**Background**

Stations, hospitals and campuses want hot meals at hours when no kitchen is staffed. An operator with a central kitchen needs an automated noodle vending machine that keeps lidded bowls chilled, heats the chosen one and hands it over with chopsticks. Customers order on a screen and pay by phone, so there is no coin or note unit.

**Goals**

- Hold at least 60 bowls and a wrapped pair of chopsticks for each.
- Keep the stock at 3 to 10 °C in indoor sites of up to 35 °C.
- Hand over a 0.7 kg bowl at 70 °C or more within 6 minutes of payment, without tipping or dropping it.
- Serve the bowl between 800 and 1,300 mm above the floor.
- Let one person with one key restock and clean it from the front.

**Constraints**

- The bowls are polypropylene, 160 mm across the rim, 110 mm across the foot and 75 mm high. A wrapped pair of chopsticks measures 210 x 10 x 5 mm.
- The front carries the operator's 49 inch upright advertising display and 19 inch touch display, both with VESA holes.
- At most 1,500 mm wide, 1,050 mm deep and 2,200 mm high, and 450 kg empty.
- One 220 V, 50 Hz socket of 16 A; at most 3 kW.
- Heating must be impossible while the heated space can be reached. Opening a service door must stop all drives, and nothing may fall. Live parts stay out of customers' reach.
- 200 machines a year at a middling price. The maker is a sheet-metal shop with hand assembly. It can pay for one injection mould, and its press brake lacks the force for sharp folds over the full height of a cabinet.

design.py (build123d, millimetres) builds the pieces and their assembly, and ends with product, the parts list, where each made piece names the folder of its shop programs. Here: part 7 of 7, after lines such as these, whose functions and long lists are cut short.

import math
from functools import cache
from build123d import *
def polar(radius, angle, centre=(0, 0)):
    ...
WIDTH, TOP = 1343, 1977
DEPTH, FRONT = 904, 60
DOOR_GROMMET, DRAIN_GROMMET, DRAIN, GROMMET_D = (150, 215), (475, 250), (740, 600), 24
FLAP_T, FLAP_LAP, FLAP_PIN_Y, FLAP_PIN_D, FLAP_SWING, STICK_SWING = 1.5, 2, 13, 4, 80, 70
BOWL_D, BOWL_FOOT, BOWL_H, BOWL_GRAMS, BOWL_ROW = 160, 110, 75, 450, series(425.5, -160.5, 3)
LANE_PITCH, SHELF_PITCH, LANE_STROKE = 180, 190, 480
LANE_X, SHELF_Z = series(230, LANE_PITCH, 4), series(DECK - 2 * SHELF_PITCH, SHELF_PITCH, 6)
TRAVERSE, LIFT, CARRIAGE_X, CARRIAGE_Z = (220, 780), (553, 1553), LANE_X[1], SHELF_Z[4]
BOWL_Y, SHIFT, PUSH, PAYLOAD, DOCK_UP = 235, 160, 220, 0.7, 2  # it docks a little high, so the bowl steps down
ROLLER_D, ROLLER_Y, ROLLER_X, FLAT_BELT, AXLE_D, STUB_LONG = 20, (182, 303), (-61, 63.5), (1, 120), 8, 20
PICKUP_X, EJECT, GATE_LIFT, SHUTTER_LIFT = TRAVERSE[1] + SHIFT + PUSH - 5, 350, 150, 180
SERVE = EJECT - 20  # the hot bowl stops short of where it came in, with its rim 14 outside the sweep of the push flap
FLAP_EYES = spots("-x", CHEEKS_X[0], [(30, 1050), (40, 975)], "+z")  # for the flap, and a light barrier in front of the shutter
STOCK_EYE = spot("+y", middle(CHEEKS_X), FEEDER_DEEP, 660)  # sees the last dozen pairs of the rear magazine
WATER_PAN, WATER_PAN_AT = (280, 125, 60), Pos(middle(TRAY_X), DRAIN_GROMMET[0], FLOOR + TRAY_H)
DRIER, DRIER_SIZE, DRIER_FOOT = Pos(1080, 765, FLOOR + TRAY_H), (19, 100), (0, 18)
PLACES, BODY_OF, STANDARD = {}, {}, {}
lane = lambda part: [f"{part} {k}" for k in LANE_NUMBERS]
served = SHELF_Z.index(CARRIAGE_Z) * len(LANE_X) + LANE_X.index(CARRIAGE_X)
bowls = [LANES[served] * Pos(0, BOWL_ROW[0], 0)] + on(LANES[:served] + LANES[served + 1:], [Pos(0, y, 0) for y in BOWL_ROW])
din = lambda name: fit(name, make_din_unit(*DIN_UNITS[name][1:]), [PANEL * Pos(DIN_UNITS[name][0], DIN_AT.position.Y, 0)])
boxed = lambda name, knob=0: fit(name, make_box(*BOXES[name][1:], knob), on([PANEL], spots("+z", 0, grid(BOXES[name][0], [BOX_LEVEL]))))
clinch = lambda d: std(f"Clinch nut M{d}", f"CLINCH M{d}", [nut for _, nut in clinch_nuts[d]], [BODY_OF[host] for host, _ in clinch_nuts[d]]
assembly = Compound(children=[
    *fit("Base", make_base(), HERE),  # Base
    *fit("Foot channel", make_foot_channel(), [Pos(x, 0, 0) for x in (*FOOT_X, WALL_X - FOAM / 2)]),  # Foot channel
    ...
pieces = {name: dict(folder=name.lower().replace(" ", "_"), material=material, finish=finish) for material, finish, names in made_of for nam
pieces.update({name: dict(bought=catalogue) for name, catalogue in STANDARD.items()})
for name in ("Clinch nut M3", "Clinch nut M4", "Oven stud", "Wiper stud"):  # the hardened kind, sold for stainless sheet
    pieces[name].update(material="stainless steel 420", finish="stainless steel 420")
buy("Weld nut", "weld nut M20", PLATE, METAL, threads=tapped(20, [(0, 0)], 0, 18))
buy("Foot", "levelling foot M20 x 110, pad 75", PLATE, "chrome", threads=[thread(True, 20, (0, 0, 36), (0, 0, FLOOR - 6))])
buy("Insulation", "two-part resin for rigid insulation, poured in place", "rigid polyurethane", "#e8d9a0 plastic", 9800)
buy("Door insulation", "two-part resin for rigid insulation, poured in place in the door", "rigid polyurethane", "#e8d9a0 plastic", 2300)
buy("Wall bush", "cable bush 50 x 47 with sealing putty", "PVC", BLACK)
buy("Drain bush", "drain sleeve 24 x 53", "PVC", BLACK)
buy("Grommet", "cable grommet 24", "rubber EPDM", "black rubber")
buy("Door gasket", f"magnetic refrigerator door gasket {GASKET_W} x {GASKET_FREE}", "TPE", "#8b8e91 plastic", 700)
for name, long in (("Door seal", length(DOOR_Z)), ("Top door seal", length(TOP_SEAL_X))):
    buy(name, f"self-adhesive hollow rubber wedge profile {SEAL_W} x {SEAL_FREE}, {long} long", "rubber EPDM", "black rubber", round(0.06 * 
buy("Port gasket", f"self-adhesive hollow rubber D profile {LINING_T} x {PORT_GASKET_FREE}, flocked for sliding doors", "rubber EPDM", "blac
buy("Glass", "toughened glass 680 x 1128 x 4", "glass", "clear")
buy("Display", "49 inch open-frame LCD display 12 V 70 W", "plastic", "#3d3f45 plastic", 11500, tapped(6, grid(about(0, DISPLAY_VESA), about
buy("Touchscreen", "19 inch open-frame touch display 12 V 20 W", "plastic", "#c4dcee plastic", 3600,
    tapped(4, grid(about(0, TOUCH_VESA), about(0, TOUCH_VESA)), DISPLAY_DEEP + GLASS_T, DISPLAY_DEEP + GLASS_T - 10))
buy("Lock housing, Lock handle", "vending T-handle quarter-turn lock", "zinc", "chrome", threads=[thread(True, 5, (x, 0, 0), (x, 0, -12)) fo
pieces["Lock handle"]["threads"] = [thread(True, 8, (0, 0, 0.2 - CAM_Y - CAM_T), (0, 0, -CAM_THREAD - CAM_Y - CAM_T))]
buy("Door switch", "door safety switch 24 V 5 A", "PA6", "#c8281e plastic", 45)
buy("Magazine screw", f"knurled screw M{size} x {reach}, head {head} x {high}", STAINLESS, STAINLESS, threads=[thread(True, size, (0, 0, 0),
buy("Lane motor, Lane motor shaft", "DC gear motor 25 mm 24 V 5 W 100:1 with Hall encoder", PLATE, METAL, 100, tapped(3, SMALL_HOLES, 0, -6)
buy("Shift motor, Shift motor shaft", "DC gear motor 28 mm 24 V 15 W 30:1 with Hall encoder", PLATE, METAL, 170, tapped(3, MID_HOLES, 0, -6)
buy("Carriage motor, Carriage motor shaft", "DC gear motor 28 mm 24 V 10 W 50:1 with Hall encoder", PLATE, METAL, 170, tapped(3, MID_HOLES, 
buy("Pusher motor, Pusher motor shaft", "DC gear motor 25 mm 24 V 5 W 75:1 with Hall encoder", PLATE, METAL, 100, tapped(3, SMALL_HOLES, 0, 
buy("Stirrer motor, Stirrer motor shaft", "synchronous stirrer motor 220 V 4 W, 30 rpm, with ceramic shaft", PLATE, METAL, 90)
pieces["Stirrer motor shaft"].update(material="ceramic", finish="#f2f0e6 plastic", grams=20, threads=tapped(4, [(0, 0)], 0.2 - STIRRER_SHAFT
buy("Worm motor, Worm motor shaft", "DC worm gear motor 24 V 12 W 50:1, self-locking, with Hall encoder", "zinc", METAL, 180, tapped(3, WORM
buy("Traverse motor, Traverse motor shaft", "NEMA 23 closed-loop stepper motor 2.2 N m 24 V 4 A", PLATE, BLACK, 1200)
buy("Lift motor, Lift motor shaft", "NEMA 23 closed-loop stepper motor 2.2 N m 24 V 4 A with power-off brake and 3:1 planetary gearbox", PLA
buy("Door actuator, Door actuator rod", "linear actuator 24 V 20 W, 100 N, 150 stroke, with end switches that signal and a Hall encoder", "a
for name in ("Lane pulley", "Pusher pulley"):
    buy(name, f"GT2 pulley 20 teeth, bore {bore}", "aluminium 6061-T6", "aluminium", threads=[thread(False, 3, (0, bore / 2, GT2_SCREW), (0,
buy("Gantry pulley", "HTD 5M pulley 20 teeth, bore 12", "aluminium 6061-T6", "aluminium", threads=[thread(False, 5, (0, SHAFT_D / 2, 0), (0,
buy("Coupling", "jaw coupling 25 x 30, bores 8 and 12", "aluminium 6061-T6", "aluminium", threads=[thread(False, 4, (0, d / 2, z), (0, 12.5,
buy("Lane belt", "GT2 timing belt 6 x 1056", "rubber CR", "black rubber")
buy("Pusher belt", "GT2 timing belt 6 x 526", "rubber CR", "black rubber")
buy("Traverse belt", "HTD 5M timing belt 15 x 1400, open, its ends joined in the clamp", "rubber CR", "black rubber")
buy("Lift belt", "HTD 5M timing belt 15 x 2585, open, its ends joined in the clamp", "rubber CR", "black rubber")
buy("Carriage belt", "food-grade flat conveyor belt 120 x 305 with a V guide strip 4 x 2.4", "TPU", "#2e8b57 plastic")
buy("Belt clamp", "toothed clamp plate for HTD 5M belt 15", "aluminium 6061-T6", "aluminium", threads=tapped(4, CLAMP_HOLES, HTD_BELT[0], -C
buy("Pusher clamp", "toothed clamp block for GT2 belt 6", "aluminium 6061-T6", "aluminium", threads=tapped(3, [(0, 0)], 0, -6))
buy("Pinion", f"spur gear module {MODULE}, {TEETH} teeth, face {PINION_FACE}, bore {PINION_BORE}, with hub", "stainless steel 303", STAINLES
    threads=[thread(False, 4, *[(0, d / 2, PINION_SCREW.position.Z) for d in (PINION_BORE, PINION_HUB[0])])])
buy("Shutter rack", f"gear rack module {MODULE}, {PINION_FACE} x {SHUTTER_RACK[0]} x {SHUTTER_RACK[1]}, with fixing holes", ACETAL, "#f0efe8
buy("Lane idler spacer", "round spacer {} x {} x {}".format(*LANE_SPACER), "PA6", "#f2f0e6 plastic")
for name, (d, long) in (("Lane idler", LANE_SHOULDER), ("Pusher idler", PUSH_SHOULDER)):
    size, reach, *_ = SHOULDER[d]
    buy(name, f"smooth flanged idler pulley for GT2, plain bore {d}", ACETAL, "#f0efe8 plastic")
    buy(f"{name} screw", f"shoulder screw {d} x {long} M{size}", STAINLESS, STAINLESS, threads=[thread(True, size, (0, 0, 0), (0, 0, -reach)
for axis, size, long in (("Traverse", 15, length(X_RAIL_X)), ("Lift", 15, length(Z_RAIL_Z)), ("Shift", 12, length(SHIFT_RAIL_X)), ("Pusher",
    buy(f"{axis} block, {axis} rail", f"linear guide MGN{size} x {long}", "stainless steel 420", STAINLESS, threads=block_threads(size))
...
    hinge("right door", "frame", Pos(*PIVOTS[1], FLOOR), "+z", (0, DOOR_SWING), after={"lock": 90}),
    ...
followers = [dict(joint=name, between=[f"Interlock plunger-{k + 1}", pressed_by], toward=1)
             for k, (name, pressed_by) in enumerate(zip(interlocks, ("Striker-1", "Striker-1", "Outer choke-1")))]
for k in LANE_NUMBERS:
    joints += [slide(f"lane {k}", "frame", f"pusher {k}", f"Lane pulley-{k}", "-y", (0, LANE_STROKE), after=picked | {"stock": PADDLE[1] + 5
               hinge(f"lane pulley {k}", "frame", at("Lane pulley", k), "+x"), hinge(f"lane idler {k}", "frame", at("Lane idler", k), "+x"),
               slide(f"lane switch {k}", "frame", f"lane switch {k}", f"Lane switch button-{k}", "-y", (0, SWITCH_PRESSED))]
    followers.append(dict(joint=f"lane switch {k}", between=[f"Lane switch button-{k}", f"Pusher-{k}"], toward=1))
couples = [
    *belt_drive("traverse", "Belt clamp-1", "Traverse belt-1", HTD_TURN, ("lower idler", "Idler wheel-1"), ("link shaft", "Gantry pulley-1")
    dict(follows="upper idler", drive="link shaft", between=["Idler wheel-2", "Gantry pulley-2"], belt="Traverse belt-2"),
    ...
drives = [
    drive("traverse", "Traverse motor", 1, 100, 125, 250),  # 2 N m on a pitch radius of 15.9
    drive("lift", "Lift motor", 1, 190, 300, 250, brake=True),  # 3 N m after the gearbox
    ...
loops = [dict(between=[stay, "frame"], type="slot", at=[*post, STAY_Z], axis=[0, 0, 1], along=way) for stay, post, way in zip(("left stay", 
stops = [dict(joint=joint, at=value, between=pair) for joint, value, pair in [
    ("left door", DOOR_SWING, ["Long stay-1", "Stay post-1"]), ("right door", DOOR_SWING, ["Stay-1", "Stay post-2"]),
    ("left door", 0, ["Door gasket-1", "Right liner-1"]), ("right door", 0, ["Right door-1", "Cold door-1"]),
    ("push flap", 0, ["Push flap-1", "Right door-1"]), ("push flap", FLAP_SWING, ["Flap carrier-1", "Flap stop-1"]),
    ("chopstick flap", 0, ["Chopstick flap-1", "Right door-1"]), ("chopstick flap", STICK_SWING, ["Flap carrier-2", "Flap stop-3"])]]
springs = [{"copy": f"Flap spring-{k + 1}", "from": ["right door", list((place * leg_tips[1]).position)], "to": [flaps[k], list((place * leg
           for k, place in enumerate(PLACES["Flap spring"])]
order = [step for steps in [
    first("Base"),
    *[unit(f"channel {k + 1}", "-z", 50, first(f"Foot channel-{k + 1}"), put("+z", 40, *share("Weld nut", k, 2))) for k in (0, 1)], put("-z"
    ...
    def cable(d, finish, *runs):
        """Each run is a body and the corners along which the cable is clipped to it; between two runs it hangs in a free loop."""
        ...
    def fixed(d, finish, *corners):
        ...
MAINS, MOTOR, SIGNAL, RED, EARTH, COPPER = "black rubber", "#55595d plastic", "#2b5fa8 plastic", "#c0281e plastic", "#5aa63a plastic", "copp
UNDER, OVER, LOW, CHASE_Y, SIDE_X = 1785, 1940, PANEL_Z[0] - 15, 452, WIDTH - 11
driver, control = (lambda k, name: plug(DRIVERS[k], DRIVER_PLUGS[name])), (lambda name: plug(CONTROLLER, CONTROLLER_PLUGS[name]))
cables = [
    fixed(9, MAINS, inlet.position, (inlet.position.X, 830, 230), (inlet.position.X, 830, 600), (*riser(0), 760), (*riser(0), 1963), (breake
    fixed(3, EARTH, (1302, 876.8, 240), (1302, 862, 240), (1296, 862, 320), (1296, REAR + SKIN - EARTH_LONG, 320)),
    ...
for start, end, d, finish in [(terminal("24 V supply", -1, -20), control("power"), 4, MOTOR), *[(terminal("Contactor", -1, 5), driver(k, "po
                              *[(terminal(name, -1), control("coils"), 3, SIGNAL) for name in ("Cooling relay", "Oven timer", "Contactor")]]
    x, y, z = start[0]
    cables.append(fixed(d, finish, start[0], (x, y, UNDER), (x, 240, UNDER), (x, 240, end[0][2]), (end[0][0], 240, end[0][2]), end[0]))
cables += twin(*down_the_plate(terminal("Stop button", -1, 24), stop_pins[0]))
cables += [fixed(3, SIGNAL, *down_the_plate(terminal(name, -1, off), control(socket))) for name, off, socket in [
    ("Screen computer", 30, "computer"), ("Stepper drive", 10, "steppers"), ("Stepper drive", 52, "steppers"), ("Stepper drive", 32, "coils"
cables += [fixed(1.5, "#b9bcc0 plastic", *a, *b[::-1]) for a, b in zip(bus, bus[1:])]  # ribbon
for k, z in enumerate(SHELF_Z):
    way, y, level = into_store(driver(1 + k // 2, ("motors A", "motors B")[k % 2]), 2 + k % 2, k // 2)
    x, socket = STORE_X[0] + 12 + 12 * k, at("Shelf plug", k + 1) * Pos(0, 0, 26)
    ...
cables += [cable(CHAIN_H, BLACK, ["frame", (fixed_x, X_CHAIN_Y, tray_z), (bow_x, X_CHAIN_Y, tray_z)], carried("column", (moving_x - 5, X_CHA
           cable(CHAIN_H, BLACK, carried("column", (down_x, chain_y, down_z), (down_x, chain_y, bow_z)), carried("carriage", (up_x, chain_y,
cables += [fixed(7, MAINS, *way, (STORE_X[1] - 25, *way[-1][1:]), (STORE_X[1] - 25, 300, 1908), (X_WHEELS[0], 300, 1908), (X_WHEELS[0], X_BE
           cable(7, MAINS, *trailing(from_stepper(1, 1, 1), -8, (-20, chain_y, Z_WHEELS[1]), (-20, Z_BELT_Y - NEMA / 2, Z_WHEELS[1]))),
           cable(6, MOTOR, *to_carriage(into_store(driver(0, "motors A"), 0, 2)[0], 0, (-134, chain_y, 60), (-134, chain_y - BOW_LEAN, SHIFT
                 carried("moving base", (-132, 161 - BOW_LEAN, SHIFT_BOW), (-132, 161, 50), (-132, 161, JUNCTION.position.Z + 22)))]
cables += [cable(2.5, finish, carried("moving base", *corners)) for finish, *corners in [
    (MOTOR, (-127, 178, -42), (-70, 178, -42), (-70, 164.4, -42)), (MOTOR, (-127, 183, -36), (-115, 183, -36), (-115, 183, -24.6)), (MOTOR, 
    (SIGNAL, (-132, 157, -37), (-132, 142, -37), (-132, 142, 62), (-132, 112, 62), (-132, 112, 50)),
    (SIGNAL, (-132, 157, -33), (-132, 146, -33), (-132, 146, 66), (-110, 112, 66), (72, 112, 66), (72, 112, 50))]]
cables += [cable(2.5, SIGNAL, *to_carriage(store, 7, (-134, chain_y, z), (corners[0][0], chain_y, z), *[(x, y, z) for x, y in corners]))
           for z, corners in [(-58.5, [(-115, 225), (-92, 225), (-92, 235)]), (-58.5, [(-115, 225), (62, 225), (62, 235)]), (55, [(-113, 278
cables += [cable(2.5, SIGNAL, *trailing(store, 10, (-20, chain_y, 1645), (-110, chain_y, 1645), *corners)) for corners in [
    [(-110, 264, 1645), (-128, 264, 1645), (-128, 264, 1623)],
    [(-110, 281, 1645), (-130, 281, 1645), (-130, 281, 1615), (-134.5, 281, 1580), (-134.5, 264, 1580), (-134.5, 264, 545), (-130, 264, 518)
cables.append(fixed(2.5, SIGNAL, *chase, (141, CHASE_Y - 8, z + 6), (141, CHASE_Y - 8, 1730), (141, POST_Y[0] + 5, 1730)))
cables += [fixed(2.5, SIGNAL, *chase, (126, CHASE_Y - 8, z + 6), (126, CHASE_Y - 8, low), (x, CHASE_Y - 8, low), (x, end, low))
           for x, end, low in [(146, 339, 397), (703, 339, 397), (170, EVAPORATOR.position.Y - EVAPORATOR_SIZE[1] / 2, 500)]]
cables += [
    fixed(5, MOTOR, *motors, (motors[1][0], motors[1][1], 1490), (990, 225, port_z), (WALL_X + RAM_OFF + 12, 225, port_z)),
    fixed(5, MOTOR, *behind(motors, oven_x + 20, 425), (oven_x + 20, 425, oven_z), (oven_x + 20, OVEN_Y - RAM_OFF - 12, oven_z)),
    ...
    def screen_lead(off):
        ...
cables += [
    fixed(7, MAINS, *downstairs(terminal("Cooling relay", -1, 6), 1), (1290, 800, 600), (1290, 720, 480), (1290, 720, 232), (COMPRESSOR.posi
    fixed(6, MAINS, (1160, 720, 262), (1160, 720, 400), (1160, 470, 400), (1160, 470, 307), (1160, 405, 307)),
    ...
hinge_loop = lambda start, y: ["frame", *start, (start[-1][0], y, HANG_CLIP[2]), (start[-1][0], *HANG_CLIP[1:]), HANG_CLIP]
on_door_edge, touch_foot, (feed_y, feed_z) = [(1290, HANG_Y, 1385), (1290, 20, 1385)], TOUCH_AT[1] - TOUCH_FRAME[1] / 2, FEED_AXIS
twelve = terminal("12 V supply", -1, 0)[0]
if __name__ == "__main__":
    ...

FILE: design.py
    cables += [
        cable(6, MAINS, hinge_loop(screen_lead(-30), 190), ["right door", *on_door_edge, (1240, 20, 1385), (1240, 20, touch_foot)]),
        cable(5, MOTOR, hinge_loop([twelve, (*twelve[:2], UNDER - 8), (twelve[0], 197, UNDER - 8)], 197), ["right door", *on_door_edge, (1220, 20, 1385), (1220, 20, touch_foot)]),
        cable(4, MOTOR, hinge_loop([driver(0, "motors A")[0], (1018, 182, 1535)], 182), ["right door", *on_door_edge, (1300, 20, 1340), (1300, 20, 700), (1275.5, feed_y, 690), (1275.5, feed_y, feed_z + 73)]),
        *[cable(2.5, SIGNAL, hinge_loop([control("door")[0], (1204, 176, 1365), (1180, 176, 1365)], 176), ["right door", *on_door_edge, *corners]) for corners in [
            *[[(1290, 20, 1200), (961, y + 3, 1200), (961, y + 3, z + 16)] for _, y, z in (eye.position for eye in FLAP_EYES)],
            [(1300, 20, 1340), (1300, 20, 720), (1300, 130, 720), (1300, 130, 630), (1122, 130, 630), (1122, 130, STOCK_EYE.position.Z - 5)]]],
    ]

    # ---- refrigerant and condensate: the hot gas passes through the water pan to the condenser, the liquid through the drier and 3 m of capillary to the evaporator
    (_, pan_y, pan_z), (drier_x, drier_y, drier_z) = WATER_PAN_AT.position + Vector(0, 0, 8), DRIER.position + Vector(0, 0, DRIER_SIZE[0] / 2 + 2)
    capillary = fixed(2, COPPER, (drier_x - DRIER_SIZE[1] / 2, drier_y, drier_z), (1000, drier_y, drier_z), (1000, drier_y, 215), (1000, 800, 215))
    capillary["through"] += [["frame", [*(round(v, 1) for v in polar(40, 180 - 90 * k, (1040, 810))), 215 + k], [*(round(v) for v in polar(1, 90 - 90 * k)), 0]] for k in range(35)]
    capillary["through"] += fixed(2, COPPER, (1080, 790, 250), (1080, 770, 250), (1080, 770, 432), (965, 711, 432), (740, 711, 432), (740, 670, 432), (695, 670, 432))["through"]
    cables += [
        fixed(6, COPPER, (1060, 630, 345), (1060, 630, 400), (1060, pan_y + 35, 400), (1060, pan_y + 35, pan_z), (1240, pan_y + 35, pan_z), (1240, pan_y - 35, pan_z),
              (1020, pan_y - 35, pan_z), (1020, pan_y - 35, 430), (1020, 350, 430)),
        fixed(5, COPPER, (1276, 350, drier_z), (1276, drier_y, drier_z), (drier_x + DRIER_SIZE[1] / 2, drier_y, drier_z)), capillary,
        fixed(10, COPPER, (695, 640, 490), (800, 640, 490), (800, 724, 436), (995, 724, 436), (995, 630, 300), (1033, 630, 300)),
        fixed(14, "clear", (695, DRAIN[1], 400), (*DRAIN, 400), (*DRAIN, DRAIN_GROMMET[1] + 4), (860, *DRAIN_GROMMET), (1120, *DRAIN_GROMMET), (1120, pan_y, pan_z + 30)),
    ]

    # ============================================================ one sale
    lane, belt_turn = f"lane {served + 1}", 360 / (math.pi * (ROLLER_D + 2 * FLAT_BELT[0]))

    show = [{"move": move, "seconds": seconds} for move, seconds in [
        ({"lock": 90}, 0.15), ({"right door": 60}, 0.25), ({"right door": 105, "left door": 105}, 0.4),
        ({lane: LANE_STROKE, "bowl": LANE_STROKE, "carriage belt": 60 * belt_turn}, 0.8), ({"bowl": pick, "carriage belt": (60 + pick - LANE_STROKE) * belt_turn}, 0.2),
        ({lane: 0, **docked, "oven door": GATE_LIFT}, 0.9), ({"side shift": SHIFT, "ejector": EJECT}, 0.4), ({"side pusher": PUSH}, 0.4),
        ({"ejector": 0, "bowl": pick - EJECT}, 0.4), ({"oven door": 0}, 0.25), ({"stirrer": 360}, 0.4), ({"oven door": GATE_LIFT}, 0.25),
        ({"ejector": SERVE, "bowl": pick - EJECT + SERVE}, 0.4), ({"left door": 0, "right door": 60, "chopstick roller": 360}, 0.4),
        ({"right door": 0, "shutter": SHUTTER_LIFT}, 0.4), ({"lock": 0, "push flap": FLAP_SWING, "chopstick flap": STICK_SWING}, 0.45)]]

    product = {
        "name": "Hot noodle vending machine",
        "yearly": 200,
        "pieces": pieces,
        "bodies": {body: [copy for copy in BODY_OF if BODY_OF[copy] == body] for body in dict.fromkeys(BODY_OF.values())},
        "joins": joins, "joints": joints, "stops": stops, "loops": loops, "couples": couples, "followers": followers, "springs": springs, "drives": drives,
        "tools": [{"on": "Belt bed-1", "at": [CARRIAGE_X, BOWL_Y, CARRIAGE_Z], "payload_kg": PAYLOAD}],
        "carries": [{"on": ["Shelf-1"], "newtons": round(len(LANE_X) * len(BOWL_ROW) * PAYLOAD * 9.81)}],
        "cables": cables, "order": order, "show": show,
        "spec": {"size": [WIDTH, DEPTH, TOP + 15], "volts": 220, "watts": 3000,
                 "grams": 350000 + len(bowls) * BOWL_GRAMS},
    }
